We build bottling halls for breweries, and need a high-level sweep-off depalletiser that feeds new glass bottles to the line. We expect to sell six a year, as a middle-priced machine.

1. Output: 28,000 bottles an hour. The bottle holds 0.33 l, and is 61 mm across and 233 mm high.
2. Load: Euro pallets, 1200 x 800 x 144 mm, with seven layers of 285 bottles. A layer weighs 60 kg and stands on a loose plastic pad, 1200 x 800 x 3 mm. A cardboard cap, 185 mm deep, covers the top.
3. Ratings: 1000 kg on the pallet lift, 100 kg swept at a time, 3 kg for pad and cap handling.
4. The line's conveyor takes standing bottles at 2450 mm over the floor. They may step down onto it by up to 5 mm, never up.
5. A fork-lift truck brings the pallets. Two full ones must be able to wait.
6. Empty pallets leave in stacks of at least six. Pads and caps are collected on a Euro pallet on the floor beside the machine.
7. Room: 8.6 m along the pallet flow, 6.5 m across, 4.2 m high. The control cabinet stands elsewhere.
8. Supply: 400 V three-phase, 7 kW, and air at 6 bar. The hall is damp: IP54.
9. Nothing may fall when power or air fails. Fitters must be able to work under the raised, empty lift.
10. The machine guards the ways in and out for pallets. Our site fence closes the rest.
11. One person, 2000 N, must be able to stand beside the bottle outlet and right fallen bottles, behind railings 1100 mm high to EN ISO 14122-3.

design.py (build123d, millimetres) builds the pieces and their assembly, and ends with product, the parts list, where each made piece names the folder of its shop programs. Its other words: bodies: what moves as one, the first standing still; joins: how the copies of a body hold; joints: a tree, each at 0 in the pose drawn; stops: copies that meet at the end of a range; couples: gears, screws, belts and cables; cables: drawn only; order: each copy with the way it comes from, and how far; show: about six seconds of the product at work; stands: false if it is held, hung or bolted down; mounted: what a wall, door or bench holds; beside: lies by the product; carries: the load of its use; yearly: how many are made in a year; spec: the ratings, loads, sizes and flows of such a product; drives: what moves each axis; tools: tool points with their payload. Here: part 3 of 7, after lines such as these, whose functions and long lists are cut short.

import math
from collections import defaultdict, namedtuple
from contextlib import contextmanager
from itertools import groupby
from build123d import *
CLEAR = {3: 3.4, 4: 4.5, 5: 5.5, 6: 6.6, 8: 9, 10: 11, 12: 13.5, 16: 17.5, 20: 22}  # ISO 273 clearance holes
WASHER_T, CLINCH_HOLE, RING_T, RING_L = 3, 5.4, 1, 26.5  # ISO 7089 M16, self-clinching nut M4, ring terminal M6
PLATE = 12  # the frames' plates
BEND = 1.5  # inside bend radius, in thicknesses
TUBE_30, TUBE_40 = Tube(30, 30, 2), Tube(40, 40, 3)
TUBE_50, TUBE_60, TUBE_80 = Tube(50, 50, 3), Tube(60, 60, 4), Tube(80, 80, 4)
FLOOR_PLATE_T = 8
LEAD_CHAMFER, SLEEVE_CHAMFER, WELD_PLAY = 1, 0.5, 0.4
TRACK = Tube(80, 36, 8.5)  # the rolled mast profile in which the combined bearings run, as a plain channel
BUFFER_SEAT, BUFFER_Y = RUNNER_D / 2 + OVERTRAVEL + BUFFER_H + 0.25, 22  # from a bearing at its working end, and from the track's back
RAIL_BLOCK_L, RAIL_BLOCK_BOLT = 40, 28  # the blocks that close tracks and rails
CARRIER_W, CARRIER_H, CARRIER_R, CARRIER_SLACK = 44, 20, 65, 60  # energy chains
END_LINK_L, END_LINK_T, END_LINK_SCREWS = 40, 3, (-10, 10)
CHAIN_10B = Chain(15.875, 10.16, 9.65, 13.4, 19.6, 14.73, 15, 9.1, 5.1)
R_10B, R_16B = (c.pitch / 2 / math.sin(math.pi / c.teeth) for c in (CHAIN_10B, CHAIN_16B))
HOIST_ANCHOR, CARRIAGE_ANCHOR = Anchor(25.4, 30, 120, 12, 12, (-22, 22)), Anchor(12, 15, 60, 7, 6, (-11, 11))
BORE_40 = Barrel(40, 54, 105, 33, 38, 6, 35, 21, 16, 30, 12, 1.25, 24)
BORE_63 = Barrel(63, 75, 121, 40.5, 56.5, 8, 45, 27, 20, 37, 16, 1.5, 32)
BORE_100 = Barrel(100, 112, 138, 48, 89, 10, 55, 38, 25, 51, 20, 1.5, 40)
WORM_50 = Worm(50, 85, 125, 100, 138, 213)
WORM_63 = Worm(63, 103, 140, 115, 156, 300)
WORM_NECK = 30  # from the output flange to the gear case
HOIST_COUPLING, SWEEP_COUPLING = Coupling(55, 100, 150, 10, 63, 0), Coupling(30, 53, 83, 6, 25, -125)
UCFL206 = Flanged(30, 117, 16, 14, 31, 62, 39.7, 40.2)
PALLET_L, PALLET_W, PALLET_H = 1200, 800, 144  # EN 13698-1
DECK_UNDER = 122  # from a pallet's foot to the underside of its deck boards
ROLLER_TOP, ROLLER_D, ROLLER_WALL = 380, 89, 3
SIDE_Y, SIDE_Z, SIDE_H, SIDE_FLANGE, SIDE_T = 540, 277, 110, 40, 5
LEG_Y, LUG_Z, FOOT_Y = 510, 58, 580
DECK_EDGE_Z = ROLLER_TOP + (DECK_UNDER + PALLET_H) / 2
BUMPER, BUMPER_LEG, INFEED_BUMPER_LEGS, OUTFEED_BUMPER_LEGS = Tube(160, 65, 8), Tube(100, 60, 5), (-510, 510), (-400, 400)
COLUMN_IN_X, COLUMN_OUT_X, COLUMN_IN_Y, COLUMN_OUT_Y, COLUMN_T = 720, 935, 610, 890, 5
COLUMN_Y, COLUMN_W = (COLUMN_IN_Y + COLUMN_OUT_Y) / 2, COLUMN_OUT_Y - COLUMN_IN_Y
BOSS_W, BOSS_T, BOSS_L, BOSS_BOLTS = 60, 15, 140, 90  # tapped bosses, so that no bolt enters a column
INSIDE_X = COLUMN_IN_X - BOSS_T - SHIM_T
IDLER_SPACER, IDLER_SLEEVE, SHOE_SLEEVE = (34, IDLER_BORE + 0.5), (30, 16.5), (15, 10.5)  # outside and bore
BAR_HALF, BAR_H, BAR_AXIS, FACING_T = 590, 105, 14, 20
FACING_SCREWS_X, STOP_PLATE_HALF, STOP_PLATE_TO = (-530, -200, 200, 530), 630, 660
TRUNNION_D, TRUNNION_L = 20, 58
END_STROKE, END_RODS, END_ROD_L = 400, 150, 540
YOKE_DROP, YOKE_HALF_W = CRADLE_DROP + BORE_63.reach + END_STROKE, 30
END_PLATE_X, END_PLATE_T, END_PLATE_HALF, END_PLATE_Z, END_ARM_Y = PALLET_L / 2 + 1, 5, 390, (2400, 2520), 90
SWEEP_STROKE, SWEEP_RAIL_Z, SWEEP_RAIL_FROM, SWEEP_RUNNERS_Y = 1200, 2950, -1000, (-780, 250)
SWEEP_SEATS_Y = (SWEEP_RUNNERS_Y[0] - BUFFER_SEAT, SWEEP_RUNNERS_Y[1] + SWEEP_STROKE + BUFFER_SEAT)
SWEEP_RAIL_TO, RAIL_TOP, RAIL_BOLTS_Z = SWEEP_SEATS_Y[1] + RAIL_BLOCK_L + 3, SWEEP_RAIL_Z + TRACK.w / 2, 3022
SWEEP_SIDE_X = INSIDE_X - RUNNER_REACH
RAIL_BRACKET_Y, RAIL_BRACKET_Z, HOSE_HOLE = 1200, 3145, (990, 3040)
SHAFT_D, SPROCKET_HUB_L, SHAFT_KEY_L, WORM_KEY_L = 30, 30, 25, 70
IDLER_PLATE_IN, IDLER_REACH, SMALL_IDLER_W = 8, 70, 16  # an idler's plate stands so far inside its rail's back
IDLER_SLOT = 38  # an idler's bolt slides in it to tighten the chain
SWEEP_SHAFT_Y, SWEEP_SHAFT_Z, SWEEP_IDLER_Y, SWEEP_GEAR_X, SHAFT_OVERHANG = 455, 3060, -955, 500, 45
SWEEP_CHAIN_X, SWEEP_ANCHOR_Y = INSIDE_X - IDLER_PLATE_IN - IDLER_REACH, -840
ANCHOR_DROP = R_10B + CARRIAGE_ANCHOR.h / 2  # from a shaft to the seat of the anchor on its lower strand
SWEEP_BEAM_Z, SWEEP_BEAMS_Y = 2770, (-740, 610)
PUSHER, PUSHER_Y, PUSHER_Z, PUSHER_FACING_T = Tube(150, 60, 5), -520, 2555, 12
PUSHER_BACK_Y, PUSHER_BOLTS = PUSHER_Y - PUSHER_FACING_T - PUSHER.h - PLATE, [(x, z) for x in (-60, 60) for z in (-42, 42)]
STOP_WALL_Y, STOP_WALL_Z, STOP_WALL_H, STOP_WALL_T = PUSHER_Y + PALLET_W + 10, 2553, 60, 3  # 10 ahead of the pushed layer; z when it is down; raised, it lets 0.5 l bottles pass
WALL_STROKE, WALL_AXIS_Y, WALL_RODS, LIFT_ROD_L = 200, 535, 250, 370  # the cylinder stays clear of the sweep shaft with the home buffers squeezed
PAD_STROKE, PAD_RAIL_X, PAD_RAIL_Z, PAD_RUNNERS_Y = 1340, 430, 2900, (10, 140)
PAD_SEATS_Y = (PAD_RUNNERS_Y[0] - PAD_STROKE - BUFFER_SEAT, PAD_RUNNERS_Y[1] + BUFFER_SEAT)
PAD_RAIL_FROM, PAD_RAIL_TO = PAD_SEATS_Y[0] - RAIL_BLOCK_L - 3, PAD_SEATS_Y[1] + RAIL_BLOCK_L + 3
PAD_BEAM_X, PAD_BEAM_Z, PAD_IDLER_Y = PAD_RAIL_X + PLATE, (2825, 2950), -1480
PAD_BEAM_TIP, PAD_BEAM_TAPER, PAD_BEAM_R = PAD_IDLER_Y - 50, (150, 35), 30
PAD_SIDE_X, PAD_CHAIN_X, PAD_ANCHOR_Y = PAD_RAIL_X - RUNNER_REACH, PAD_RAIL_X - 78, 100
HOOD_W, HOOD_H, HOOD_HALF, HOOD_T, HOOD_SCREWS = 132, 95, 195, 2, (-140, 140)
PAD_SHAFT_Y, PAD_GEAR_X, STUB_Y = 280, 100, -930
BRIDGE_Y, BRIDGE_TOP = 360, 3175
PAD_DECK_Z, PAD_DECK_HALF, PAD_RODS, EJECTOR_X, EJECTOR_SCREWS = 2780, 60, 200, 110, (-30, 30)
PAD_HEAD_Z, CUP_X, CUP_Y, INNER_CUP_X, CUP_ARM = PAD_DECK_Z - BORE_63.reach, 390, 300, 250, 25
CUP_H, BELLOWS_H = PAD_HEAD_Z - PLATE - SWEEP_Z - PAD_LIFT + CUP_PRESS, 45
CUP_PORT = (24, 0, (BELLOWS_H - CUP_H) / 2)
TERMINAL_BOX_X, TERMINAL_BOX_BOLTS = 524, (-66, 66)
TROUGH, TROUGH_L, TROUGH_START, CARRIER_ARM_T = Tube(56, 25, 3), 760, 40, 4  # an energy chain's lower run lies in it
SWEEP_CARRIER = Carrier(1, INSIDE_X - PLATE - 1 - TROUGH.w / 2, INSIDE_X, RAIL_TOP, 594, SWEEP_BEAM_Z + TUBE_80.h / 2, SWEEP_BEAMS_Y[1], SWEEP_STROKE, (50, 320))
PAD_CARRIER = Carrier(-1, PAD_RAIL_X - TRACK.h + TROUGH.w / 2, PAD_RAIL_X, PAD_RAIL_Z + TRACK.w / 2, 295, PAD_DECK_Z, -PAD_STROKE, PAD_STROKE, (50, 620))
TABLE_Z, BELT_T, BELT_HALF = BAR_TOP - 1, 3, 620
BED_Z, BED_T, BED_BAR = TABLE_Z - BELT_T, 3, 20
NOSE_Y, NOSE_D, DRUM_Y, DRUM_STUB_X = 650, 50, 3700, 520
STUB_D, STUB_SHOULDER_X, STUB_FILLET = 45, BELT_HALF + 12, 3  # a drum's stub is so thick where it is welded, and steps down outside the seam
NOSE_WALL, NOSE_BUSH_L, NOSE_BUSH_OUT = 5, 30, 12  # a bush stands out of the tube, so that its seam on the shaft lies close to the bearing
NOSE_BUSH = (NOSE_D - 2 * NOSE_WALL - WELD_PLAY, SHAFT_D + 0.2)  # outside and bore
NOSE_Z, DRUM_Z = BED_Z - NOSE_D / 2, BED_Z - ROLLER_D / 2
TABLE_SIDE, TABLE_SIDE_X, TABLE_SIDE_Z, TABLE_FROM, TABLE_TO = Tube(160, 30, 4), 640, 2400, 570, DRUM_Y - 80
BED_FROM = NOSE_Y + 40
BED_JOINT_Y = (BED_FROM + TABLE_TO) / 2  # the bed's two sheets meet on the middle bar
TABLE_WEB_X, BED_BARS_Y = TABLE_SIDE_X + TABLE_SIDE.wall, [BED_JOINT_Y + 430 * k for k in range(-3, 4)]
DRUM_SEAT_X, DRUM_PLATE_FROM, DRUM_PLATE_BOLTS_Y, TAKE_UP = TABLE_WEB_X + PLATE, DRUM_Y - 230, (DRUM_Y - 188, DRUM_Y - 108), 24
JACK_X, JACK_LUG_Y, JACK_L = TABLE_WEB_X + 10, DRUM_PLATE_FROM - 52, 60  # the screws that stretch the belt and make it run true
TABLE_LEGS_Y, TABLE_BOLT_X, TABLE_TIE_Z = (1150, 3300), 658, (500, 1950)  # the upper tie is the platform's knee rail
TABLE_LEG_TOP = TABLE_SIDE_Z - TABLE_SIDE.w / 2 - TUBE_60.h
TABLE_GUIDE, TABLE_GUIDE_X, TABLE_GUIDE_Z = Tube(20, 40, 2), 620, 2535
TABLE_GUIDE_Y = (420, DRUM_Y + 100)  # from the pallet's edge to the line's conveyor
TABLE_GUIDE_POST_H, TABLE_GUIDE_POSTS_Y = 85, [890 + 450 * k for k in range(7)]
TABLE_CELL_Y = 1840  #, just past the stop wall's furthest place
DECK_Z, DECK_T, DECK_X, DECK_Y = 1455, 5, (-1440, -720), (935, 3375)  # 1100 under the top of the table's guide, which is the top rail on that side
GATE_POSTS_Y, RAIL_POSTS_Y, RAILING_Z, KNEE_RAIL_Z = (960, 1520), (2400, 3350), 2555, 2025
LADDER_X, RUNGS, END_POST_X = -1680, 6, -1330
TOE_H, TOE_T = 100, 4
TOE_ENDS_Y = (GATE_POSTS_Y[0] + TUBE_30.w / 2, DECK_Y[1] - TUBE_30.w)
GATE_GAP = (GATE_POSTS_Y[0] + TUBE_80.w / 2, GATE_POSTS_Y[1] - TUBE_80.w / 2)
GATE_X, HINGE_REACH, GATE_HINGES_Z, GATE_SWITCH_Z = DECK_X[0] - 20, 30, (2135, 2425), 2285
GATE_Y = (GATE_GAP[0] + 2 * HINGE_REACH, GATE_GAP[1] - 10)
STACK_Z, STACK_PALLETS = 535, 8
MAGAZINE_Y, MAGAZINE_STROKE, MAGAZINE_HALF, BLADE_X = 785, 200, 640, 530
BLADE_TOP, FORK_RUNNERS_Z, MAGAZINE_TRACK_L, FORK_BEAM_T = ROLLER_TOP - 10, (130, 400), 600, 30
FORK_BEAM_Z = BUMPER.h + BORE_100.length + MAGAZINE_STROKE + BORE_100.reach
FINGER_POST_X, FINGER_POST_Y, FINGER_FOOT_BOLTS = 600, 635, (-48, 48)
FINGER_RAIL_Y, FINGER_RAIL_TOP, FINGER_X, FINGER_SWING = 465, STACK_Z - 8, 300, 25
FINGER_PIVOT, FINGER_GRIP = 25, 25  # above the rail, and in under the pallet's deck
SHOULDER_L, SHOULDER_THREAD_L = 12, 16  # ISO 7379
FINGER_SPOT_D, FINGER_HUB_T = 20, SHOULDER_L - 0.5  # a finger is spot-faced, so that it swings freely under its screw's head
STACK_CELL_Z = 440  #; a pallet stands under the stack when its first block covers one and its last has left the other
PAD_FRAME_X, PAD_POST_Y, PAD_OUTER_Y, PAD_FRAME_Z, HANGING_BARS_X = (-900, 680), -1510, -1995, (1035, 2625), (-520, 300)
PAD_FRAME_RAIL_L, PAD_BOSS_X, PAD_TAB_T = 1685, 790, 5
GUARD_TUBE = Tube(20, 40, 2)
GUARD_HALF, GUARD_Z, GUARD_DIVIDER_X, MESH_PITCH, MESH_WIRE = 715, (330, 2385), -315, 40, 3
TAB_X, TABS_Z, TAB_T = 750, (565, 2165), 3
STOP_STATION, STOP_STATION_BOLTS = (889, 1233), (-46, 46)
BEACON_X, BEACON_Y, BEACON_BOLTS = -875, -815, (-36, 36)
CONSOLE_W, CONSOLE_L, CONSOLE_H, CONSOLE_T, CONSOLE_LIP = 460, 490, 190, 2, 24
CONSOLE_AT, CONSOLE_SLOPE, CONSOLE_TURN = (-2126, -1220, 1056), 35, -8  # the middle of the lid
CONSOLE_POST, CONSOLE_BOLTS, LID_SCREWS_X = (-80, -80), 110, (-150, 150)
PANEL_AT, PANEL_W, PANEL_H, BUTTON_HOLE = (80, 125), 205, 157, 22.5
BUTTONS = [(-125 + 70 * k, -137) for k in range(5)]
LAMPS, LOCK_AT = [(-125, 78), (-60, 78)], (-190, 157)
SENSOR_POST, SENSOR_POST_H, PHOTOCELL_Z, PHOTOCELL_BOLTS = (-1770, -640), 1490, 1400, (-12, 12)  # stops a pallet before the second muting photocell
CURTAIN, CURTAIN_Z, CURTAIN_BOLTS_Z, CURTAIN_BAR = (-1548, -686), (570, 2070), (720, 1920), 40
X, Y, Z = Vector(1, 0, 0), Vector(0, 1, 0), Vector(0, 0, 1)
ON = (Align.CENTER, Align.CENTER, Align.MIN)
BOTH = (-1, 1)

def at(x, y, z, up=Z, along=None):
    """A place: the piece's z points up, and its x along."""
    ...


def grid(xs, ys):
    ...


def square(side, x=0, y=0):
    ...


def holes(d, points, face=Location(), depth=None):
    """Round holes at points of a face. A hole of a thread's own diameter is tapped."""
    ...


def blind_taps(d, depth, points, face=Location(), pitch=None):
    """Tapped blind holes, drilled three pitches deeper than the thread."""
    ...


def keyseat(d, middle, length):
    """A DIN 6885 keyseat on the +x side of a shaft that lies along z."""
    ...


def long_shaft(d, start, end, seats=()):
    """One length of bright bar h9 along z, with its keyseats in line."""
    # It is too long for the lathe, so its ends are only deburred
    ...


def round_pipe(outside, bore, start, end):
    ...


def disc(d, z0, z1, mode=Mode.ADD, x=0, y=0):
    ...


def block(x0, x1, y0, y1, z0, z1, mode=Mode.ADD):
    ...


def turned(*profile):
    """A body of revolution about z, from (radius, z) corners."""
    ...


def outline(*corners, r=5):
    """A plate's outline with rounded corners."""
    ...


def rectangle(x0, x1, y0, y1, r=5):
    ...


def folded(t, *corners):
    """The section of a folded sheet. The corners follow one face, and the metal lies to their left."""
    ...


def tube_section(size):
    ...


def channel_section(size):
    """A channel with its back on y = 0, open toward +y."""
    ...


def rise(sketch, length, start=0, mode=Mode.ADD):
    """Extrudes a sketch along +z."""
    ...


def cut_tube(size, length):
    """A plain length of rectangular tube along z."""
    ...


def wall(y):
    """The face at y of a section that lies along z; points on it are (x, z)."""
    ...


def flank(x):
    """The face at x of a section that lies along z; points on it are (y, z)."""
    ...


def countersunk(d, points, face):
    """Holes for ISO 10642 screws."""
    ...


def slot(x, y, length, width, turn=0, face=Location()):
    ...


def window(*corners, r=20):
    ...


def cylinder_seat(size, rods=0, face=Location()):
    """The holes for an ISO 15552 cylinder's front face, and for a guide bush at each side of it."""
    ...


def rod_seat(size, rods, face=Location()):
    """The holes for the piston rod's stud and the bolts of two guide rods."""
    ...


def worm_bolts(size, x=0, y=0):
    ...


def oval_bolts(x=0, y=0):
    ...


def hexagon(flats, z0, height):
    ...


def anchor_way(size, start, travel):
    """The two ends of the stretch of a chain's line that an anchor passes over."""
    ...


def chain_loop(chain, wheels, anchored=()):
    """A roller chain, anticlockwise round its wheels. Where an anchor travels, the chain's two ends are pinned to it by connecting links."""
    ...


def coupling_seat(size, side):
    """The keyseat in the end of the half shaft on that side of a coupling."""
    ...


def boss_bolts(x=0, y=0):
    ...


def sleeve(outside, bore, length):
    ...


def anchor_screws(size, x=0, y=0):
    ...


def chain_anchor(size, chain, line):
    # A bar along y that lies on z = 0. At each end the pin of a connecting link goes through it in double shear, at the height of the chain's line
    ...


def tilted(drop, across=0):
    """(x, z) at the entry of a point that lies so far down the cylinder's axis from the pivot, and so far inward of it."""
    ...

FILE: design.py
def make_trunnion():
    with BuildPart() as pin:
        disc(TRUNNION_D, 0, TRUNNION_L)
        chamfer(pin.edges().sort_by(Axis.Z)[-1], LEAD_CHAMFER)
    return pin.part


def make_end_yoke():
    with BuildPart() as yoke:
        rise(rectangle(-END_RODS - 25, END_RODS + 25, -YOKE_HALF_W, YOKE_HALF_W), PLATE)
        rod_seat(BORE_63, END_RODS)
    return yoke.part


def make_end_arm():
    back, (low, high) = -END_PLATE_X - END_PLATE_T, END_PLATE_Z
    corners = [tilted(YOKE_DROP, -20), tilted(YOKE_DROP, YOKE_HALF_W), tilted(YOKE_DROP + PLATE, YOKE_HALF_W), (back, low + 10), (back, high - 10),
               tilted(YOKE_DROP - 18, 60), tilted(YOKE_DROP - 18, -10)]
    with BuildPart() as arm:
        rise(outline(*corners, r=0), 8)
    return arm.part


def make_end_centring_plate():
    with BuildPart() as plate:
        rise(rectangle(-END_PLATE_HALF, END_PLATE_HALF, *END_PLATE_Z, r=15), END_PLATE_T)
    return plate.part


# ======================================== Sweep and pad remover ========================================
# Upright plates are drawn in the machine's y and z.

# Each switch sits by the outer runner at its end of the travel, where the other runner never comes.
SWEEP_SWITCHES_Y, HOME_SWITCH_OUT = (SWEEP_RUNNERS_Y[0] + 5, SWEEP_RUNNERS_Y[1] + SWEEP_STROKE), 25
PAD_SWITCHES_Y = (PAD_RUNNERS_Y[0] - PAD_STROKE, PAD_RUNNERS_Y[1])


def block_bolts(seats):
    return seats[0] - RAIL_BLOCK_BOLT, seats[1] + RAIL_BLOCK_BOLT


def make_sweep_rail():
    with BuildPart() as channel:
        rise(channel_section(TRACK), SWEEP_RAIL_TO - SWEEP_RAIL_FROM, SWEEP_RAIL_FROM)
        holes(CLEAR[10], grid([0], block_bolts(SWEEP_SEATS_Y)), wall(0), TRACK.wall)
        holes(12, grid([0], SWEEP_SWITCHES_Y[1:]), wall(0), TRACK.wall)
    return channel.part


def make_sweep_switch_rail():
    """The column stands behind the home switch's place, so that switch goes in from above."""
    with BuildPart() as channel:
        add(make_sweep_rail())
        holes(12, [(HOME_SWITCH_OUT, SWEEP_SWITCHES_Y[0])], flank(TRACK.w / 2), TRACK.wall)
    return channel.part


def make_pad_rail():
    """The beam covers its back, so switches and bolts go in through its flanges."""
    with BuildPart() as channel:
        rise(channel_section(TRACK), PAD_RAIL_TO - PAD_RAIL_FROM, PAD_RAIL_FROM)
        holes(CLEAR[10], grid([BUFFER_Y], block_bolts(PAD_SEATS_Y)), flank(0))
        holes(12, grid([HOME_SWITCH_OUT], PAD_SWITCHES_Y), flank(-TRACK.w / 2), TRACK.wall)
        holes(CLEAR[12], [(0, PAD_SHAFT_Y - UCFL206.bolts / 2)], wall(0), TRACK.wall)  # for the tip of a bearing's bolt
    return channel.part


def make_pad_beam():
    """Backs a pad rail from the bridge out over the stack. The idler's bolt slides in its nose, and the shaft drops into its root."""
    (low, top), (run, lift) = PAD_BEAM_Z, PAD_BEAM_TAPER
    with BuildPart() as beam:
        rise(outline((BRIDGE_Y, low), (BRIDGE_Y, top), (PAD_BEAM_TIP, top), (PAD_BEAM_TIP, low + lift), (PAD_BEAM_TIP + run, low), r=0), PLATE)
        fillet(beam.edges().filter_by(Axis.Z).sort_by(Axis.X)[:3], PAD_BEAM_R)
        slot(PAD_IDLER_Y, PAD_RAIL_Z, IDLER_SLOT, CLEAR[16])
        shaft_seat(PAD_SHAFT_Y, PAD_RAIL_Z)
        blind_taps(5, 10, [(PAD_SWITCHES_Y[0] + dy, -PLATE / 2) for dy in HOOD_SCREWS], at(0, top, 0, up=Y))
    return beam.part


def make_beam_hood():
    """Closes a beam's nose over the idler; its top lies on y = 0, and the home switch goes through its middle."""
    with BuildPart() as hood:
        rise(folded(HOOD_T, (0, 0), (HOOD_W, 0), (HOOD_W, -HOOD_H)), 2 * HOOD_HALF, -HOOD_HALF)
        fillet(hood.edges().filter_by(Axis.X).group_by(Axis.Y)[0], PAD_BEAM_R)
        holes(CLEAR[5], grid([PLATE / 2], HOOD_SCREWS), wall(0))
        holes(30, [(PLATE + HOME_SWITCH_OUT, 0)], wall(0))
    return hood.part


def make_rail_block():
    # Closes a rail, and carries a buffer on z = 0
    with BuildPart() as stop:
        block(-30, 30, TRACK.wall, TRACK.wall + 25, -RAIL_BLOCK_L, 0)
        holes(10, [(0, -RAIL_BLOCK_BOLT)], wall(0))
        blind_taps(6, 12, [(0, BUFFER_Y)])
    return stop.part


def make_rail_lug():
    with BuildPart() as lug:
        rise(rectangle(-BOSS_L / 2, BOSS_L / 2, RAIL_TOP - RAIL_BOLTS_Z, BOSS_W / 2), PLATE)
        holes(CLEAR[12], boss_bolts())
    return lug.part


def make_rail_bracket():
    """Hangs a sweep rail on a far column, and stiffens it where it reaches out over the table."""
    with BuildPart() as bracket:
        rise(rectangle(COLUMN_Y - BOSS_L / 2, RAIL_BRACKET_Y, RAIL_TOP, RAIL_BRACKET_Z), PLATE)
        holes(CLEAR[12], boss_bolts(COLUMN_Y, RAIL_BOLTS_Z))
        holes(60, [HOSE_HOLE])
    return bracket.part


def make_rail_stub():
    with BuildPart() as stub:
        rise(tube_section(TUBE_50), INSIDE_X - PAD_BEAM_X, PAD_BEAM_X)
        holes(5, [(0, TERMINAL_BOX_X + dx) for dx in TERMINAL_BOX_BOLTS], wall(TUBE_50.h / 2), TUBE_50.wall)
    return stub.part


def make_bridge():
    # Stands on the sweep rails, clears the carriage and its chains, and holds the pad beams' roots
    half = [(INSIDE_X, BRIDGE_TOP), (INSIDE_X, RAIL_TOP), (SWEEP_SIDE_X + 7, RAIL_TOP), (SWEEP_SIDE_X + 7, SWEEP_SHAFT_Z + 58), (590, SWEEP_SHAFT_Z + 58),
            (590, RAIL_TOP), (PAD_BEAM_X + 35, PAD_BEAM_Z[0]), (PAD_RAIL_X - 35, PAD_BEAM_Z[0]), (PAD_RAIL_X - 90, BRIDGE_TOP - 110)]
    with BuildPart() as plate:
        rise(outline(*half, *[(-x, z) for x, z in half[::-1]]), PLATE)
    return plate.part


def shaft_seat(y, z):
    """The shaft drops into an open slot, between the bolts of its bearing."""
    slot(y, z + 30, 60 + SHAFT_D + 6, SHAFT_D + 6, 90)
    holes(12, oval_bolts(y, z))


def make_sweep_bearing_plate():
    with BuildPart() as plate:
        rise(rectangle(BRIDGE_Y + PLATE, SWEEP_SHAFT_Y + 80, RAIL_TOP, SWEEP_SHAFT_Z + 40, r=3), PLATE)
        shaft_seat(SWEEP_SHAFT_Y, SWEEP_SHAFT_Z)
    return plate.part


def torque_bolts(size, y, z, toward):
    return [p for p in worm_bolts(size, y, z) if (p[0] - y) * toward > 0]


def torque_arm(size, y, z, root):
    # Hangs from the bridge, and keeps a gearmotor from turning with its shaft
    toward = 1 if root > y else -1
    with BuildPart() as arm:
        rise(rectangle(y + toward * 22, root, z - size.bolts / 2, BRIDGE_TOP, r=3), PLATE)
        holes(CLEAR[8], torque_bolts(size, y, z, toward))
    return arm.part


def make_sweep_torque_arm():
    return torque_arm(WORM_63, SWEEP_SHAFT_Y, SWEEP_SHAFT_Z, BRIDGE_Y + PLATE)


def make_pad_torque_arm():
    return torque_arm(WORM_50, PAD_SHAFT_Y, PAD_RAIL_Z, BRIDGE_Y)


def make_sweep_idler_plate():
    with BuildPart() as plate:
        rise(rectangle(SWEEP_RAIL_FROM, SWEEP_IDLER_Y + 45, RAIL_TOP, SWEEP_SHAFT_Z + 32), PLATE)
        slot(SWEEP_IDLER_Y, SWEEP_SHAFT_Z, IDLER_SLOT, CLEAR[16])
    return plate.part


def make_idler_sleeve():
    return sleeve(*IDLER_SLEEVE, IDLER_REACH - SMALL_IDLER_W / 2)


def make_pad_idler_sleeve():
    return sleeve(*IDLER_SLEEVE, PAD_RAIL_X - PAD_CHAIN_X - SMALL_IDLER_W / 2)

def sprocket_key_xs(chain_x):
    return [s * (chain_x + (CHAIN_10B.tooth_w - SPROCKET_HUB_L) / 2) for s in BOTH]


def worm_key_x(size, face, way):
    return face + way * (WORM_NECK + size.width / 2)


def cross_shaft_seats(chain_x, worm_x):
    first, last = sprocket_key_xs(chain_x)
    return [(first, SHAFT_KEY_L), (worm_x, WORM_KEY_L), (last, SHAFT_KEY_L)]


SWEEP_KEYS = cross_shaft_seats(SWEEP_CHAIN_X, worm_key_x(WORM_63, SWEEP_GEAR_X, -1))
SWEEP_SHAFT_SEATS, SWEEP_DRIVE_SEATS = [SWEEP_KEYS[0], coupling_seat(SWEEP_COUPLING, -1)], [coupling_seat(SWEEP_COUPLING, 1), *SWEEP_KEYS[1:]]
PAD_SHAFT_SEATS = cross_shaft_seats(PAD_CHAIN_X, worm_key_x(WORM_50, PAD_GEAR_X, 1))


def make_sweep_shaft():
    return long_shaft(SHAFT_D, -INSIDE_X - SHAFT_OVERHANG, SWEEP_COUPLING.x, SWEEP_SHAFT_SEATS)


def make_sweep_drive_shaft():
    return long_shaft(SHAFT_D, SWEEP_COUPLING.x, INSIDE_X + SHAFT_OVERHANG, SWEEP_DRIVE_SEATS)


def make_pad_shaft():
    return long_shaft(SHAFT_D, -PAD_BEAM_X - SHAFT_OVERHANG, PAD_BEAM_X + SHAFT_OVERHANG, PAD_SHAFT_SEATS)


SWEEP_WHEELS = [(SWEEP_IDLER_Y, SWEEP_SHAFT_Z), (SWEEP_SHAFT_Y, SWEEP_SHAFT_Z)]
PAD_WHEELS = [(PAD_IDLER_Y, PAD_RAIL_Z), (PAD_SHAFT_Y, PAD_RAIL_Z)]


def make_sweep_chain():
    return chain_loop(CHAIN_10B, SWEEP_WHEELS, [anchor_way(CARRIAGE_ANCHOR, (SWEEP_ANCHOR_Y, SWEEP_SHAFT_Z - R_10B), X * SWEEP_STROKE)])


def make_pad_chain():
    return chain_loop(CHAIN_10B, PAD_WHEELS, [anchor_way(CARRIAGE_ANCHOR, (PAD_ANCHOR_Y - PAD_STROKE, PAD_RAIL_Z - R_10B), X * PAD_STROKE)])


def make_carriage_anchor():
    return chain_anchor(CARRIAGE_ANCHOR, CHAIN_10B, CARRIAGE_ANCHOR.h / 2)


def make_trough():
    """Folded along z from an energy chain's fixed end; its floor lies on y = 0."""
    half = TROUGH.w / 2
    with BuildPart() as trough:
        rise(folded(TROUGH.wall, (-half, TROUGH.h), (-half, 0), (half, 0), (half, TROUGH.h)), TROUGH_L, -TROUGH_START)
        holes(5, grid(END_LINK_SCREWS, [0]), wall(0))
    return trough.part


def make_trough_post():
    return cut_tube(TUBE_30, TRACK.h)


def carrier_seats(carrier):
    """The heights of an energy chain's fixed and moving end."""
    low = carrier.rail_top + TUBE_30.h + TROUGH.wall
    return low, low + 2 * CARRIER_R


def carrier_arm(carrier):
    # Stands on a carriage, and reaches out over the trough
    height, reach = carrier_seats(carrier)[1] - CARRIER_ARM_T - carrier.arm_z, carrier.x - carrier.arm_x
    with BuildPart() as arm:
        rise(folded(CARRIER_ARM_T, (0, 0), (0, height), (reach + CARRIER_W / 2, height)), END_LINK_L, -END_LINK_L / 2)
        holes(5, [(reach + dx, 0) for dx in END_LINK_SCREWS], wall(height))
    return arm.part


def make_sweep_carrier_arm():
    return carrier_arm(SWEEP_CARRIER)


def make_pad_carrier_arm():
    return carrier_arm(PAD_CARRIER)


def make_sweep_side():
    rear, front = SWEEP_ANCHOR_Y - 30, SWEEP_BEAMS_Y[1] + 45
    low, top = SWEEP_BEAM_Z - TUBE_80.h / 2, SWEEP_SHAFT_Z - ANCHOR_DROP - PLATE
    with BuildPart() as plate:
        rise(outline((rear, top), (rear, low + 130), (rear + 70, low), (front, low), (front, low + 90), (SWEEP_RUNNERS_Y[1] + 50, top)), PLATE)
        for y in (-670, -220):
            window((y, low + 55), (y + 400, low + 55), (y + 400, top - 55), (y, top - 55))
        holes(20.5, grid(SWEEP_RUNNERS_Y, [SWEEP_RAIL_Z]))
    return plate.part


def make_clamp_shelf():
    with BuildPart() as shelf:
        rise(rectangle(-20, SWEEP_SIDE_X - SWEEP_CHAIN_X, -30, 30), PLATE)
        holes(CLEAR[6], anchor_screws(CARRIAGE_ANCHOR))
    return shelf.part


def make_sweep_beam():
    return cut_tube(TUBE_80, 2 * (SWEEP_SIDE_X - PLATE))


def mitred_tube(size, length, angle=45):
    """A tube from z = 0; its far end passes through the axis at length, and rises toward +y."""
    with BuildPart() as tube:
        rise(tube_section(size), length + size.h)
        split(bisect_by=Plane(Pos(0, 0, length) * Rot(angle, 0, 0)), keep=Keep.BOTTOM)
    return tube.part


PUSHER_ARM_L, PUSHER_ELBOW_L = SWEEP_BEAM_Z - TUBE_80.h / 2 - PUSHER_Z, PUSHER_BACK_Y - PLATE - SWEEP_BEAMS_Y[0]


def make_pusher_arm():
    return mitred_tube(TUBE_80, PUSHER_ARM_L)


def make_pusher_elbow():
    return mitred_tube(TUBE_80, PUSHER_ELBOW_L)


def pusher_plate(hole):
    with BuildPart() as plate:
        rise(rectangle(-78, 78, -60, 60, r=10), PLATE)
        holes(hole, PUSHER_BOLTS)
    return plate.part


def make_pusher_flange():
    return pusher_plate(CLEAR[8])


def make_pusher_boss():
    return pusher_plate(8)


def make_pusher():
    with BuildPart() as beam:
        rise(tube_section(PUSHER), 2 * BAR_HALF, -BAR_HALF)
        holes(5, grid([0], FACING_SCREWS_X), wall(PUSHER.h / 2), PUSHER.wall)
    return beam.part


def make_pusher_facing():
    with BuildPart() as facing:
        rise(rectangle(-BAR_HALF, BAR_HALF, -PUSHER.w / 2, PUSHER.w / 2), PUSHER_FACING_T)
        countersunk(5, grid(FACING_SCREWS_X, [0]), Pos(0, 0, PUSHER_FACING_T))
    return facing.part


def make_stop_wall_seat():
    with BuildPart() as seat:
        rise(rectangle(-WALL_RODS - 50, WALL_RODS + 50, WALL_AXIS_Y - SWEEP_BEAMS_Y[1] + TUBE_80.w / 2, 40), PLATE)
        cylinder_seat(BORE_40, WALL_RODS)
    return seat.part


def make_stop_wall():
    # Comes down once the pusher has met the layer, and runs close ahead of the front row so that no bottle tips; its face lies on x = 0
    axis = WALL_AXIS_Y - STOP_WALL_Y
    with BuildPart() as sheet:
        rise(folded(STOP_WALL_T, (25, STOP_WALL_H), (0, STOP_WALL_H), (0, 0), (axis + 30, 0)), 2 * BAR_HALF, -BAR_HALF)
        rod_seat(BORE_40, WALL_RODS, at(axis, 0, 0, up=Y, along=Z))
    return sheet.part


def make_pad_side():
    rear, low, knee, top = PAD_RUNNERS_Y[1] + 38, PAD_DECK_Z - PLATE, PAD_BEAM_Z[0], PAD_RAIL_Z + 36
    with BuildPart() as plate:
        rise(outline((-PAD_DECK_HALF, low), (PAD_DECK_HALF, low), (rear, knee), (rear, top), (-PAD_DECK_HALF, top)), PLATE)
        holes(20.5, grid(PAD_RUNNERS_Y, [PAD_RAIL_Z]))
    return plate.part


def make_pad_anchor_shelf():
    # Carries a chain's anchor inside the carriage's side
    with BuildPart() as shelf:
        rise(rectangle(-20, PAD_SIDE_X - PLATE - PAD_CHAIN_X, -30, 30, r=0), PLATE)
        holes(CLEAR[6], anchor_screws(CARRIAGE_ANCHOR))
    return shelf.part


def make_pad_deck():
    half = PAD_SIDE_X - PLATE
    with BuildPart() as deck:
        rise(rectangle(-half, half, -PAD_DECK_HALF, PAD_DECK_HALF, r=0), PLATE)
        cylinder_seat(BORE_63, PAD_RODS)
        holes(5, grid([-EJECTOR_X], EJECTOR_SCREWS))
    return deck.part


def make_pad_head_plate():
    half = CUP_X - CUP_ARM / 2
    with BuildPart() as plate:
        rise(rectangle(-half, half, -40, 40, r=0), PLATE)
        rod_seat(BORE_63, PAD_RODS)
        holes(10, grid((-INNER_CUP_X, INNER_CUP_X), [0]))
    return plate.part


def make_cup_arm():
    with BuildPart() as arm:
        block(-CUP_ARM / 2, CUP_ARM / 2, -CUP_Y - 15, CUP_Y + 15, 0, CUP_ARM)
        holes(10, grid([0], (-CUP_Y, CUP_Y)))
    return arm.part


def make_cup_holder():
    """Its shoulder lies on z = 0, and its push-in fitting points along +x."""
    reach, _, z = CUP_PORT
    with BuildPart() as holder:
        disc(10, 0, PLATE)
        hexagon(19, BELLOWS_H - CUP_H, CUP_H - BELLOWS_H)
        with Locations(at(0, 0, z, up=X)):
            Cylinder(6.5, reach, align=ON)
    return holder.part


def make_suction_cup():
    bellows = [(24 if k % 2 else 15, BELLOWS_H - 7.5 * k) for k in range(1, 5)]
    return turned((0, BELLOWS_H), (12, BELLOWS_H), *bellows, (27, 0), (24, 0), (10, 14), (0, 14))


def make_ejector():
    with BuildPart() as ejector:
        rise(rectangle(-50, 50, -12, 12, r=3), 30)
        block(-18, 18, -12, 12, 30, 62)  # valve and vacuum switch
        with Locations(at(50, 0, 15, up=X)):
            Cylinder(9, 32, align=ON)  # silencer
        holes(CLEAR[5], grid(EJECTOR_SCREWS, [0]))
    return ejector.part


def make_terminal_box():
    """Takes the leads of the upper frame's switches and valves."""
    with BuildPart() as box:
        rise(rectangle(-88, 20, -55, 55, r=6), 90)
        rise(rectangle(-89, 21, -56, 56, r=7), 18, 90)
        rise(rectangle(-10, 10, -76, 76, r=4), 5)
        holes(CLEAR[5], grid([0], TERMINAL_BOX_BOLTS))
    return box.part


# ======================================== Outfeed table and platform ========================================


def table_side(hand):
    """A channel along z with its back toward the belt; its x points up on the drive side, where hand is 1."""
    def on_web(points):
        return [(hand * (z - TABLE_SIDE_Z), y) for y, z in points]

    with BuildPart() as side:
        rise(channel_section(TABLE_SIDE), TABLE_TO - TABLE_FROM, TABLE_FROM)
        holes(SHAFT_D + 5, on_web([(NOSE_Y, NOSE_Z)]), wall(0), TABLE_SIDE.wall)
        holes(CLEAR[12], on_web(oval_bolts(NOSE_Y, NOSE_Z) + grid(DRUM_PLATE_BOLTS_Y, [DRUM_Z])), wall(0), TABLE_SIDE.wall)
        holes(CLEAR[8], on_web(grid(BED_BARS_Y, [BED_Z - BED_T - BED_BAR / 2])), wall(0), TABLE_SIDE.wall)
        holes(CLEAR[8], grid([TABLE_BOLT_X - TABLE_SIDE_X], TABLE_LEGS_Y), flank(-hand * TABLE_SIDE.w / 2), TABLE_SIDE.wall)
        if hand > 0:
            holes(3, [(TABLE_BOLT_X - TABLE_SIDE_X, TABLE_CELL_Y + dy) for dy in PHOTOCELL_BOLTS], flank(TABLE_SIDE.w / 2), TABLE_SIDE.wall)
    return side.part


def make_table_side():
    return table_side(-1)


def make_table_drive_side():
    return table_side(1)


def make_drum_plate():
    # Carries the drum's bearing or its gear motor, and slides in the table's side to stretch the belt
    half = TABLE_SIDE.w / 2 - TABLE_SIDE.wall - 2
    with BuildPart() as plate:
        rise(rectangle(DRUM_PLATE_FROM, DRUM_Y + 80, TABLE_SIDE_Z - half, TABLE_SIDE_Z + half, r=10), PLATE)
        holes(SHAFT_D + 10, [(DRUM_Y, DRUM_Z)])  # lets the key through
        holes(12, oval_bolts(DRUM_Y, DRUM_Z))
        holes(CLEAR[8], worm_bolts(WORM_50, DRUM_Y, DRUM_Z))
        for y in DRUM_PLATE_BOLTS_Y:
            slot(y, DRUM_Z, CLEAR[12] + TAKE_UP, CLEAR[12])
    return plate.part


def make_jack_lug():
    with BuildPart() as lug:
        rise(rectangle(TABLE_WEB_X - JACK_X, 14, -25, 25, r=0), PLATE)
        holes(8, [(0, 0)])
    return lug.part


def make_table_guide():
    return cut_tube(TABLE_GUIDE, TABLE_GUIDE_Y[1] - TABLE_GUIDE_Y[0])


def make_table_guide_post():
    return cut_tube(TUBE_40, TABLE_GUIDE_POST_H)


def make_table_bed():
    with BuildPart() as bed:
        rise(rectangle(-BELT_HALF, BELT_HALF, WELD_PLAY, BED_JOINT_Y - BED_FROM), BED_T)
    return bed.part


def make_bed_bar():
    with BuildPart() as bar:
        block(-BED_BAR / 2, BED_BAR / 2, -BED_BAR / 2, BED_BAR / 2, -TABLE_SIDE_X, TABLE_SIDE_X)
        for s in BOTH:
            blind_taps(8, 20, [(0, 0)], at(0, 0, s * TABLE_SIDE_X, up=Z * s))
    return bar.part


def make_nose_tube():
    return round_pipe(NOSE_D, NOSE_D - 2 * NOSE_WALL, -BELT_HALF, BELT_HALF)


def make_nose_bush():
    return sleeve(*NOSE_BUSH, NOSE_BUSH_L)


def make_nose_shaft():
    return long_shaft(SHAFT_D, -TABLE_WEB_X - SHAFT_OVERHANG, TABLE_WEB_X + SHAFT_OVERHANG)


DRUM_SEATS = [(worm_key_x(WORM_50, DRUM_SEAT_X, 1), WORM_KEY_L)]


def drum_stub(end, seats=()):
    """A stepped shaft along z: the drum's discs are welded on its thick end, and its journal has keyseats at (middle, length)."""
    with BuildPart() as stub:
        disc(STUB_D, DRUM_STUB_X, STUB_SHOULDER_X)
        disc(SHAFT_D, STUB_SHOULDER_X, end)
        inner_end, shoulder, outer_end = stub.edges().filter_by(GeomType.CIRCLE).group_by(Axis.Z)
        root, rim = shoulder.sort_by(SortBy.RADIUS)
        chamfer([*inner_end, rim, *outer_end], LEAD_CHAMFER)
        fillet(root, STUB_FILLET)
        for middle, length in seats:
            keyseat(SHAFT_D, middle, length)
    return stub.part


def make_drum_stub():
    return drum_stub(DRUM_SEAT_X + SHAFT_OVERHANG)


def make_drum_drive_stub():
    return drum_stub(DRUM_SEAT_X + WORM_NECK + WORM_50.width + 5, DRUM_SEATS)


def make_drum_tube():
    return round_pipe(ROLLER_D, ROLLER_D - 2 * ROLLER_WALL, -BELT_HALF, BELT_HALF)


def make_drum_disc():
    with BuildPart() as end:
        disc(ROLLER_D - 2 * ROLLER_WALL - WELD_PLAY, 0, PLATE)
        Hole((STUB_D + WELD_PLAY) / 2)
    return end.part


def belt_outline(grown):
    """Round the nose roller and the drum, whose tops lie level."""
    nose, drum = Vector(NOSE_Y, NOSE_Z), Vector(DRUM_Y, DRUM_Z)
    small, large = NOSE_D / 2 + grown, ROLLER_D / 2 + grown
    under = (-Y).rotate(Axis.Z, -2 * math.degrees(math.atan2(NOSE_Z - DRUM_Z, DRUM_Y - NOSE_Y)))
    with BuildSketch() as shape:
        with BuildLine():
            Line(nose + Y * small, drum + Y * large)
            ThreePointArc(drum + Y * large, drum + X * large, drum + under * large)
            Line(drum + under * large, nose + under * small)
            ThreePointArc(nose + under * small, nose - X * small, nose + Y * small)
        make_face()
    return shape.sketch


def make_table_belt():
    with BuildPart() as belt:
        rise(belt_outline(BELT_T), 2 * BELT_HALF, -BELT_HALF)
        rise(belt_outline(0.05), 2 * BELT_HALF, -BELT_HALF, Mode.SUBTRACT)
    return belt.part


def make_table_leg():
    return cut_tube(TUBE_60, TABLE_LEG_TOP - LUG_Z - PLATE)


def make_table_beam():
    half = TABLE_SIDE_X + TUBE_60.w / 2
    with BuildPart() as beam:
        rise(tube_section(TUBE_60), 2 * half, -half)
        holes(CLEAR[8], grid([0], (-TABLE_BOLT_X, TABLE_BOLT_X)), wall(TUBE_60.h / 2), TUBE_60.wall)
    return beam.part


def make_table_cross_tie():
    return cut_tube(TUBE_40, 2 * TABLE_SIDE_X - TUBE_60.w)


def make_table_long_tie():
    return cut_tube(TUBE_40, TABLE_LEGS_Y[1] - TABLE_LEGS_Y[0] - TUBE_60.w)


def floor_plate(side):
    with BuildPart() as plate:
        rise(rectangle(-side / 2, side / 2, -side / 2, side / 2, r=8), FLOOR_PLATE_T)
        holes(CLEAR[10], square(side - 28))  # for the floor anchors
    return plate.part


def make_floor_plate():
    return floor_plate(124)


def make_gate_post():
    with BuildPart() as post:
        rise(tube_section(TUBE_80), RAILING_Z - FLOOR_PLATE_T)
        holes(4, [(0, GATE_SWITCH_Z - FLOOR_PLATE_T + dz) for dz in STOP_STATION_BOLTS], flank(TUBE_80.w / 2), TUBE_80.wall)
    return post.part


def make_railing_post():
    return cut_tube(TUBE_50, RAILING_Z - FLOOR_PLATE_T)


def make_deck_leg():
    return cut_tube(TUBE_50, DECK_Z - DECK_T - TUBE_50.h - FLOOR_PLATE_T)


def make_deck_beam():
    return cut_tube(TUBE_50, DECK_Y[1] - DECK_Y[0])


def make_deck_joist():
    return cut_tube(TUBE_50, DECK_X[1] - DECK_X[0] - 2 * TUBE_50.w)


def make_deck():
    with BuildPart() as deck:
        rise(rectangle(*DECK_X, *DECK_Y), DECK_T)
    return deck.part


def make_long_rail():
    return cut_tube(TUBE_30, DECK_Y[1] - GATE_POSTS_Y[1] + TUBE_80.w / 2 - TUBE_30.w)


def make_end_rail():
    return cut_tube(TUBE_30, DECK_X[1] - DECK_X[0])


def make_end_post():
    return cut_tube(TUBE_40, RAILING_Z - DECK_Z)


def make_ladder_stile():
    return cut_tube(TUBE_30, RAILING_Z - FLOOR_PLATE_T)


def make_ladder_stay():
    return cut_tube(TUBE_30, DECK_X[0] - TUBE_80.w - LADDER_X - TUBE_30.w / 2)


def make_rung():
    return cut_tube(TUBE_30, GATE_POSTS_Y[1] - GATE_POSTS_Y[0] - TUBE_30.w)


def make_step_plate():
    # Closes the gap from the top rung to the deck
    with BuildPart() as plate:
        rise(rectangle(LADDER_X + TUBE_30.w / 2, DECK_X[0], *GATE_GAP, r=0), DECK_T)
    return plate.part


def toe_board(length):
    with BuildPart() as board:
        block(0, TOE_T, 0, length, 0, TOE_H)
    return board.part


def make_end_toe_board():
    return toe_board(DECK_X[1] - DECK_X[0])


def make_outer_toe_board():
    return toe_board(TOE_ENDS_Y[1] - GATE_GAP[1])


def make_inner_toe_board():
    return toe_board(TOE_ENDS_Y[1] - TOE_ENDS_Y[0] - 2 * TUBE_40.h)


def make_gate_rail():
    return cut_tube(TUBE_30, GATE_Y[1] - GATE_Y[0])


def make_gate_stile():
    return cut_tube(TUBE_30, RAILING_Z - KNEE_RAIL_Z - 1.5 * TUBE_30.h)


def make_gate_stop():
    # The gate shuts against it, and it carries the gate's safety switch
    with BuildPart() as plate:
        rise(rectangle(-25, 25, -40, 40, r=0), PLATE)
        holes(12, [(0, 0)])
    return plate.part


def make_gate_hinge():
    """The half on the post, with the pin along z; the closing spring lies inside."""
    with BuildPart() as half:
        add(turned((0, -40), (10, -40), (10, 0), (5, 0), (5, 40.1), (8, 40.1), (8, 44), (0, 44)))
        block(-4, 4, -HINGE_REACH, 0, -40, 0)
    return half.part


def make_gate_hinge_leaf():
    with BuildPart() as leaf:
        disc(20, 0, 40)
        block(-4, 4, 0, HINGE_REACH, 0, 40)
        Hole(5.05)
    return leaf.part


# ======================================== Pallet magazine ========================================


def make_magazine_base():
    # A channel that lies on its flanges, so that the cylinder's screws go in from below
    with BuildPart() as base:
        rise(channel_section(BUMPER), 2 * MAGAZINE_HALF, -MAGAZINE_HALF)
        holes(CLEAR[BORE_100.thread], square(BORE_100.screws), wall(0))
    return base.part


def make_base_rib():
    # Stands in the base under a track
    half = BUMPER.w / 2 - BUMPER.wall - WELD_PLAY
    with BuildPart() as rib:
        rise(rectangle(-half, half, 0, BUMPER.h - BUMPER.wall, r=3), PLATE)
    return rib.part


def make_anchor_lug():
    # Holds the base down against the load on the fork
    with BuildPart() as lug:
        rise(rectangle(-60, 60, 0, 50), PLATE)
        holes(CLEAR[12], [(0, 26)])
    return lug.part


def make_magazine_track():
    with BuildPart() as track:
        rise(channel_section(TRACK), MAGAZINE_TRACK_L)
    return track.part


def make_floor_bar():
    with BuildPart() as bar:
        rise(rectangle(-40, 40, -FINGER_POST_Y - 70, MAGAZINE_Y - BUMPER.w / 2, r=3), PLATE)
        holes(8, [(0, s * FINGER_POST_Y + dy) for s in BOTH for dy in FINGER_FOOT_BOLTS])
        holes(CLEAR[12], grid([0], (-450, 450)))  # for the floor anchors
    return bar.part


def make_fork_blade():
    # Reaches under the conveyor's side, and rises between two rollers
    reach, neck, top = PALLET_W / 2, SIDE_Z - MAGAZINE_STROKE - 2, FORK_BEAM_Z + FORK_BEAM_T + 6
    heel, back = MAGAZINE_Y - BUMPER.w / 2 - 8, MAGAZINE_Y + 44
    with BuildPart() as blade:
        rise(outline((-reach, BLADE_TOP), (-reach, BLADE_TOP - 50), (120, 15), (heel, 15), (heel, 85), (back, 85), (back, top), (MAGAZINE_Y - 60, top),
                     (SIDE_Y + 18, 160), (SIDE_Y + 18, neck), (reach, neck), (reach, BLADE_TOP)), PLATE)
        window((-220, BLADE_TOP - 55), (135, 80), (335, 80), (335, BLADE_TOP - 55), r=15)
        holes(20.5, grid([MAGAZINE_Y], FORK_RUNNERS_Z))
    return blade.part


def make_fork_beam():
    half = BLADE_X - PLATE
    with BuildPart() as beam:
        block(-half, half, -40, 40, 0, FORK_BEAM_T)
        holes(BORE_100.stud + 0.5, [(0, 0)])
    return beam.part


def make_finger_foot():
    with BuildPart() as foot:
        rise(rectangle(-40, 40, -65, 65), FLOOR_PLATE_T)
        holes(CLEAR[8], grid([0], FINGER_FOOT_BOLTS))
    return foot.part


def make_finger_post():
    return cut_tube(TUBE_50, FINGER_RAIL_TOP - PLATE - FLOOR_PLATE_T)


def make_finger_sensor_post():
    with BuildPart() as post:
        add(make_finger_post())
        holes(3, grid([0], [STACK_CELL_Z - PLATE - FLOOR_PLATE_T + dz for dz in PHOTOCELL_BOLTS]), flank(-TUBE_50.w / 2), TUBE_50.wall)
    return post.part


def make_finger_arm():
    return cut_tube(TUBE_50, FINGER_POST_Y - FINGER_RAIL_Y - TUBE_50.w)


def make_finger_rail():
    return cut_tube(TUBE_50, 2 * FINGER_POST_X + TUBE_50.w)


def make_finger_lug():
    with BuildPart() as lug:
        rise(rectangle(-19, 19, -FINGER_PIVOT, 18, r=4), PLATE)
        holes(10, [(0, 0)])
    return lug.part


def finger_blank():
    def swung(u, v):
        return tuple(Vector(u, v).rotate(Axis.Z, FINGER_SWING))[:2]

    edge, under, turn = PALLET_W / 2 - FINGER_RAIL_Y, -FINGER_PIVOT, math.radians(FINGER_SWING)
    tip, ledge = edge - FINGER_GRIP, STACK_Z + DECK_UNDER - FINGER_RAIL_TOP + under
    with BuildPart() as finger:
        with BuildSketch():
            with BuildLine():
                Polyline((0, under), (-TUBE_50.w / 2, under), (edge + 7, 40), (tip, ledge - 8), (tip, ledge), (edge, ledge), (18, 12), swung(20, under), swung(0, under))
                ThreePointArc(swung(0, under), (-under * math.sin(turn / 2), under * math.cos(turn / 2)), (0, under))
            make_face()
        extrude(amount=PLATE, dir=Z)
        holes(12.3, [(0, 0)])
    return finger.part


def make_finger():
    # Props the stack under the lowest pallet's deck. Rising boards press it aside, its heel keeps it from toppling, and it falls back by its weight
    with BuildPart() as finger:
        add(finger_blank())
        holes(FINGER_SPOT_D, [(0, 0)], Pos(0, 0, PLATE), PLATE - FINGER_HUB_T)
    return finger.part


def make_shoulder_screw():
    """ISO 7379, 12 x 12 - M10; the shoulder's end lies on z = 0."""
    top = SHOULDER_L + 8
    with BuildPart() as screw:
        add(turned((0, -SHOULDER_THREAD_L), (5, -SHOULDER_THREAD_L), (5, 0), (6, 0), (6, SHOULDER_L), (9, SHOULDER_L), (9, top), (0, top)))
        with BuildSketch(Plane.XY.offset(top)):
            RegularPolygon(3, 6, major_radius=False)
        extrude(amount=-5, mode=Mode.SUBTRACT)
    return screw.part


# ======================================== Guards and controls ========================================


def make_pad_frame_post():
    return cut_tube(TUBE_50, PAD_FRAME_Z[1] - TUBE_50.h / 2 - FLOOR_PLATE_T)


def make_pad_frame_top_arm():
    return cut_tube(TUBE_50, -PAD_OUTER_Y - TUBE_50.w / 2 - COLUMN_OUT_Y - BOSS_T - PLATE)


def make_pad_frame_low_arm():
    return cut_tube(TUBE_50, PAD_POST_Y - PAD_OUTER_Y - TUBE_50.w)


def make_pad_frame_rail():
    with BuildPart() as rail_tube:
        rise(tube_section(TUBE_50), PAD_FRAME_RAIL_L)
        holes(CLEAR[10], [(0, x - PAD_FRAME_X[0] + TUBE_50.w / 2) for x in PAD_FRAME_X], wall(0))
    return rail_tube.part


def make_pad_frame_tab():
    """Lies on the end of an arm, and takes the bolt of the outer rail."""
    with BuildPart() as tab:
        rise(rectangle(-20, 20, -22, 85), PAD_TAB_T)
        holes(CLEAR[10], [(0, 0)])
    return tab.part


def make_pad_frame_bar():
    return cut_tube(TUBE_50, PAD_FRAME_Z[1] - PAD_FRAME_Z[0] - TUBE_50.h)


def make_pad_frame_flange():
    with BuildPart() as flange:
        rise(rectangle(PAD_FRAME_X[1] - PAD_BOSS_X - 30, BOSS_L / 2, -BOSS_W / 2, BOSS_W / 2), PLATE)
        holes(CLEAR[12], boss_bolts())
    return flange.part


def make_guard_stile():
    return cut_tube(GUARD_TUBE, GUARD_Z[1] - GUARD_Z[0] - 2 * GUARD_TUBE.w)


def make_guard_rail():
    return cut_tube(GUARD_TUBE, 2 * GUARD_HALF)


def make_guard_tab():
    with BuildPart() as tab:
        rise(rectangle(GUARD_HALF - GUARD_TUBE.w - TAB_X, 22, -30, 30), TAB_T)
        holes(CLEAR[5], [(0, 0)])
    return tab.part


def make_mesh():
    """Welded wire mesh: upright wires, with the level wires behind them."""
    middle, height, width = sum(GUARD_Z) / 2, GUARD_Z[1] - GUARD_Z[0] - 10, 2 * GUARD_HALF - 10
    uprights = GridLocations(MESH_PITCH, 0, width // MESH_PITCH + 1, 1) * Box(MESH_WIRE, height, MESH_WIRE, align=ON).solid()
    levels = GridLocations(0, MESH_PITCH, 1, height // MESH_PITCH + 1) * Box(width, MESH_WIRE, MESH_WIRE, align=ON).solid()
    return Compound([Pos(0, middle) * wire for wire in uprights] + [Pos(0, middle, MESH_WIRE) * wire for wire in levels])


LID = Pos(*CONSOLE_AT) * Rot(0, 0, CONSOLE_TURN) * Rot(CONSOLE_SLOPE, 0, 0)
POST_HEAD = LID * Pos(*CONSOLE_POST, -CONSOLE_H - FLOOR_PLATE_T)
CONSOLE_POST_L = POST_HEAD.position.Z - FLOOR_PLATE_T
LID_PLAY = 0.25  # between the box and each lip of the lid
BOX_HALF_W, BOX_HALF_L, BOX_H = CONSOLE_W / 2 - 2, CONSOLE_L / 2 - CONSOLE_T - LID_PLAY, CONSOLE_H - CONSOLE_T - 3
LID_SCREW_Z, GLAND_AT, SEAL_W, SEAL_T = -15, (20, -60), 8, 4.5


def make_post_foot():
    return floor_plate(300)


def make_console_post():
    return mitred_tube(TUBE_60, CONSOLE_POST_L, CONSOLE_SLOPE)


def make_console_head():
    with BuildPart() as plate:
        rise(rectangle(-70, 70, -70, 70, r=10), FLOOR_PLATE_T)
        holes(8, square(CONSOLE_BOLTS))
    return plate.part


def make_console_box():
    """Floor, front and back in one sheet, folded along z; its floor lies on y = 0."""
    half = BOX_HALF_W - CONSOLE_T
    with BuildPart() as box:
        rise(folded(CONSOLE_T, (-BOX_HALF_L, BOX_H), (-BOX_HALF_L, 0), (BOX_HALF_L, 0), (BOX_HALF_L, BOX_H)), 2 * half, -half)
        holes(CLEAR[8], square(CONSOLE_BOLTS, *CONSOLE_POST[::-1]), wall(0))
        holes(20.5, [GLAND_AT[::-1]], wall(0))
        holes(CLINCH_HOLE, grid([CONSOLE_H + LID_SCREW_Z], LID_SCREWS_X), flank(0))
    return box.part

def make_console_side():
    with BuildPart() as side:
        rise(rectangle(-BOX_HALF_L, BOX_HALF_L, 0, BOX_H, r=(BEND + 1) * CONSOLE_T), CONSOLE_T)
    return side.part


def panel_screws():
    return [(PANEL_AT[0] + s * (PANEL_W / 2 - 6), PANEL_AT[1] + t * (PANEL_H / 2 - 6)) for s in BOTH for t in BOTH]


def make_console_lid():
    """Folded down at the front and the back; its face lies on z = 0."""
    edge, (x, y) = CONSOLE_L / 2, PANEL_AT
    with BuildPart() as lid:
        extrude(flank(-CONSOLE_W / 2) * folded(CONSOLE_T, (edge, -CONSOLE_LIP), (edge, 0), (-edge, 0), (-edge, -CONSOLE_LIP)), amount=CONSOLE_W, dir=X)
        rise(rectangle(x - PANEL_W / 2 + 13, x + PANEL_W / 2 - 13, y - PANEL_H / 2 + 13, y + PANEL_H / 2 - 13, r=2), 4, -3, Mode.SUBTRACT)
        holes(CLEAR[4], panel_screws())
        holes(BUTTON_HOLE, [*BUTTONS, *LAMPS, LOCK_AT])
        holes(CLEAR[4], grid(LID_SCREWS_X, [LID_SCREW_Z]), wall(0))
    return lid.part


def make_lid_seal():
    # The box's side squeezes it by a third
    with BuildPart() as seal:
        block(-SEAL_W / 2, SEAL_W / 2, BEND * CONSOLE_T - BOX_HALF_L, BOX_HALF_L - BEND * CONSOLE_T, 0, SEAL_T)
    return seal.part


def make_touch_panel():
    with BuildPart() as panel:
        rise(rectangle(-PANEL_W / 2, PANEL_W / 2, -PANEL_H / 2, PANEL_H / 2, r=6), 9)
        rise(rectangle(-PANEL_W / 2 + 14, PANEL_W / 2 - 14, -PANEL_H / 2 + 14, PANEL_H / 2 - 14, r=3), 48, -48)
        block(-62, 62, -47, 47, 7, 9, Mode.SUBTRACT)
        holes(4, [(x - PANEL_AT[0], y - PANEL_AT[1]) for x, y in panel_screws()], depth=7)
    return panel.part


def make_touch_screen():
    with BuildPart() as screen:
        block(-62, 62, -47, 47, 7, 8.5)
    return screen.part


def operator(*head):
    """A 22 mm operator: a bezel on the lid and a threaded barrel under it."""
    return turned((0, -18), (11, -18), (11, 0), (14.5, 0), (14.5, 9), *head)


def make_push_button():
    return operator((12, 11), (12, 13), (0, 13.5))


def make_pilot_lamp():
    return operator((12.5, 10), (12, 17), (8, 20), (0, 21))


def make_selector():
    with BuildPart() as selector:
        add(operator((12, 12), (0, 12)))
        rise(rectangle(-4, 4, -14, 14, r=3), 16, 12)
    return selector.part


def mushroom(z):
    return turned((0, z), (10, z), (10, z + 12), (20, z + 15), (20, z + 22), (13, z + 28), (0, z + 30))


def make_stop_button():
    with BuildPart() as button:
        add(operator((0, 9)))
        add(mushroom(9))
    return button.part


def make_lid_lock():
    # Four screws hold the lid, and the lock's cam is left off
    with BuildPart() as lock:
        add(turned((0, -18), (11, -18), (11, 0), (14, 0), (13, 4), (0, 4)))
        block(-6, 6, -1.5, 1.5, 0, 4, Mode.SUBTRACT)
    return lock.part


def make_contact_block():
    """The ring nut of an operator, with the contacts or the lamp that it carries."""
    with BuildPart() as contacts:
        disc(30, 0, 18)
        block(-15, 15, -20, 20, 18, 48)
        disc(22, 0, 17.5, Mode.SUBTRACT)
    return contacts.part


def make_lock_nut():
    with BuildPart() as nut:
        hexagon(27, 0, 6)
        Hole(11)
    return nut.part


def make_cable_gland():
    with BuildPart() as gland:
        disc(20, 0, -9)
        hexagon(24, 0, 6)
        disc(22, 6, 24)
        Hole(6)
    return gland.part


def make_gland_nut():
    with BuildPart() as nut:
        hexagon(24, 0, 5)
        Hole(10)
    return nut.part


def make_stop_station():
    with BuildPart() as box:
        rise(rectangle(-36, 36, -36, 36, r=8), 58)
        rise(rectangle(-12, 12, -54, 54, r=5), 4)
        holes(CLEAR[4], grid([0], STOP_STATION_BOLTS))
    return box.part


def make_stop_station_button():
    return mushroom(58)


BEACON_STEM, BEACON_TIER, BEACON_D = 83, 52, 62


def make_beacon_stem():
    with BuildPart() as stem:
        with BuildSketch():
            SlotOverall(90, 40)
        extrude(amount=5)
        disc(25, 5, BEACON_STEM)
        add(turned((0, BEACON_STEM), (18, BEACON_STEM), (BEACON_D / 2, BEACON_STEM + 18), (BEACON_D / 2, BEACON_STEM + BEACON_TIER), (0, BEACON_STEM + BEACON_TIER)))
        holes(CLEAR[5], grid(BEACON_BOLTS, [0]), depth=5)
    return stem.part


def make_beacon_tier():
    with BuildPart() as tier:
        disc(BEACON_D, 0, BEACON_TIER)
        chamfer(tier.edges().filter_by(GeomType.CIRCLE), 1.5)
    return tier.part


def make_sensor_post():
    with BuildPart() as post:
        rise(tube_section(TUBE_50), SENSOR_POST_H - FLOOR_PLATE_T, FLOOR_PLATE_T)
        holes(3, grid([0], [z + dz for z in (PHOTOCELL_Z, DECK_EDGE_Z) for dz in PHOTOCELL_BOLTS]), flank(TUBE_50.w / 2), TUBE_50.wall)
    return post.part


def make_curtain_stand():
    with BuildPart() as stand:
        block(-CURTAIN_BAR / 2, CURTAIN_BAR / 2, -CURTAIN_BAR / 2, CURTAIN_BAR / 2, FLOOR_PLATE_T, CURTAIN_BOLTS_Z[1] + 40)
        holes(CLEAR[5], grid([0], CURTAIN_BOLTS_Z), wall(0))
    return stand.part


def light_curtain(low, high, bolts):
    """Its back lies on y = 0, and its window faces +y."""
    with BuildPart() as curtain:
        rise(rectangle(-20, 20, 0, 44, r=4), high - low, low)
        block(-10, 10, 43, 44, low + 20, high - 20, Mode.SUBTRACT)
        holes(5, grid([0], bolts), wall(0), 12)
    return curtain.part


def make_light_curtain():
    return light_curtain(*CURTAIN_Z, CURTAIN_BOLTS_Z)
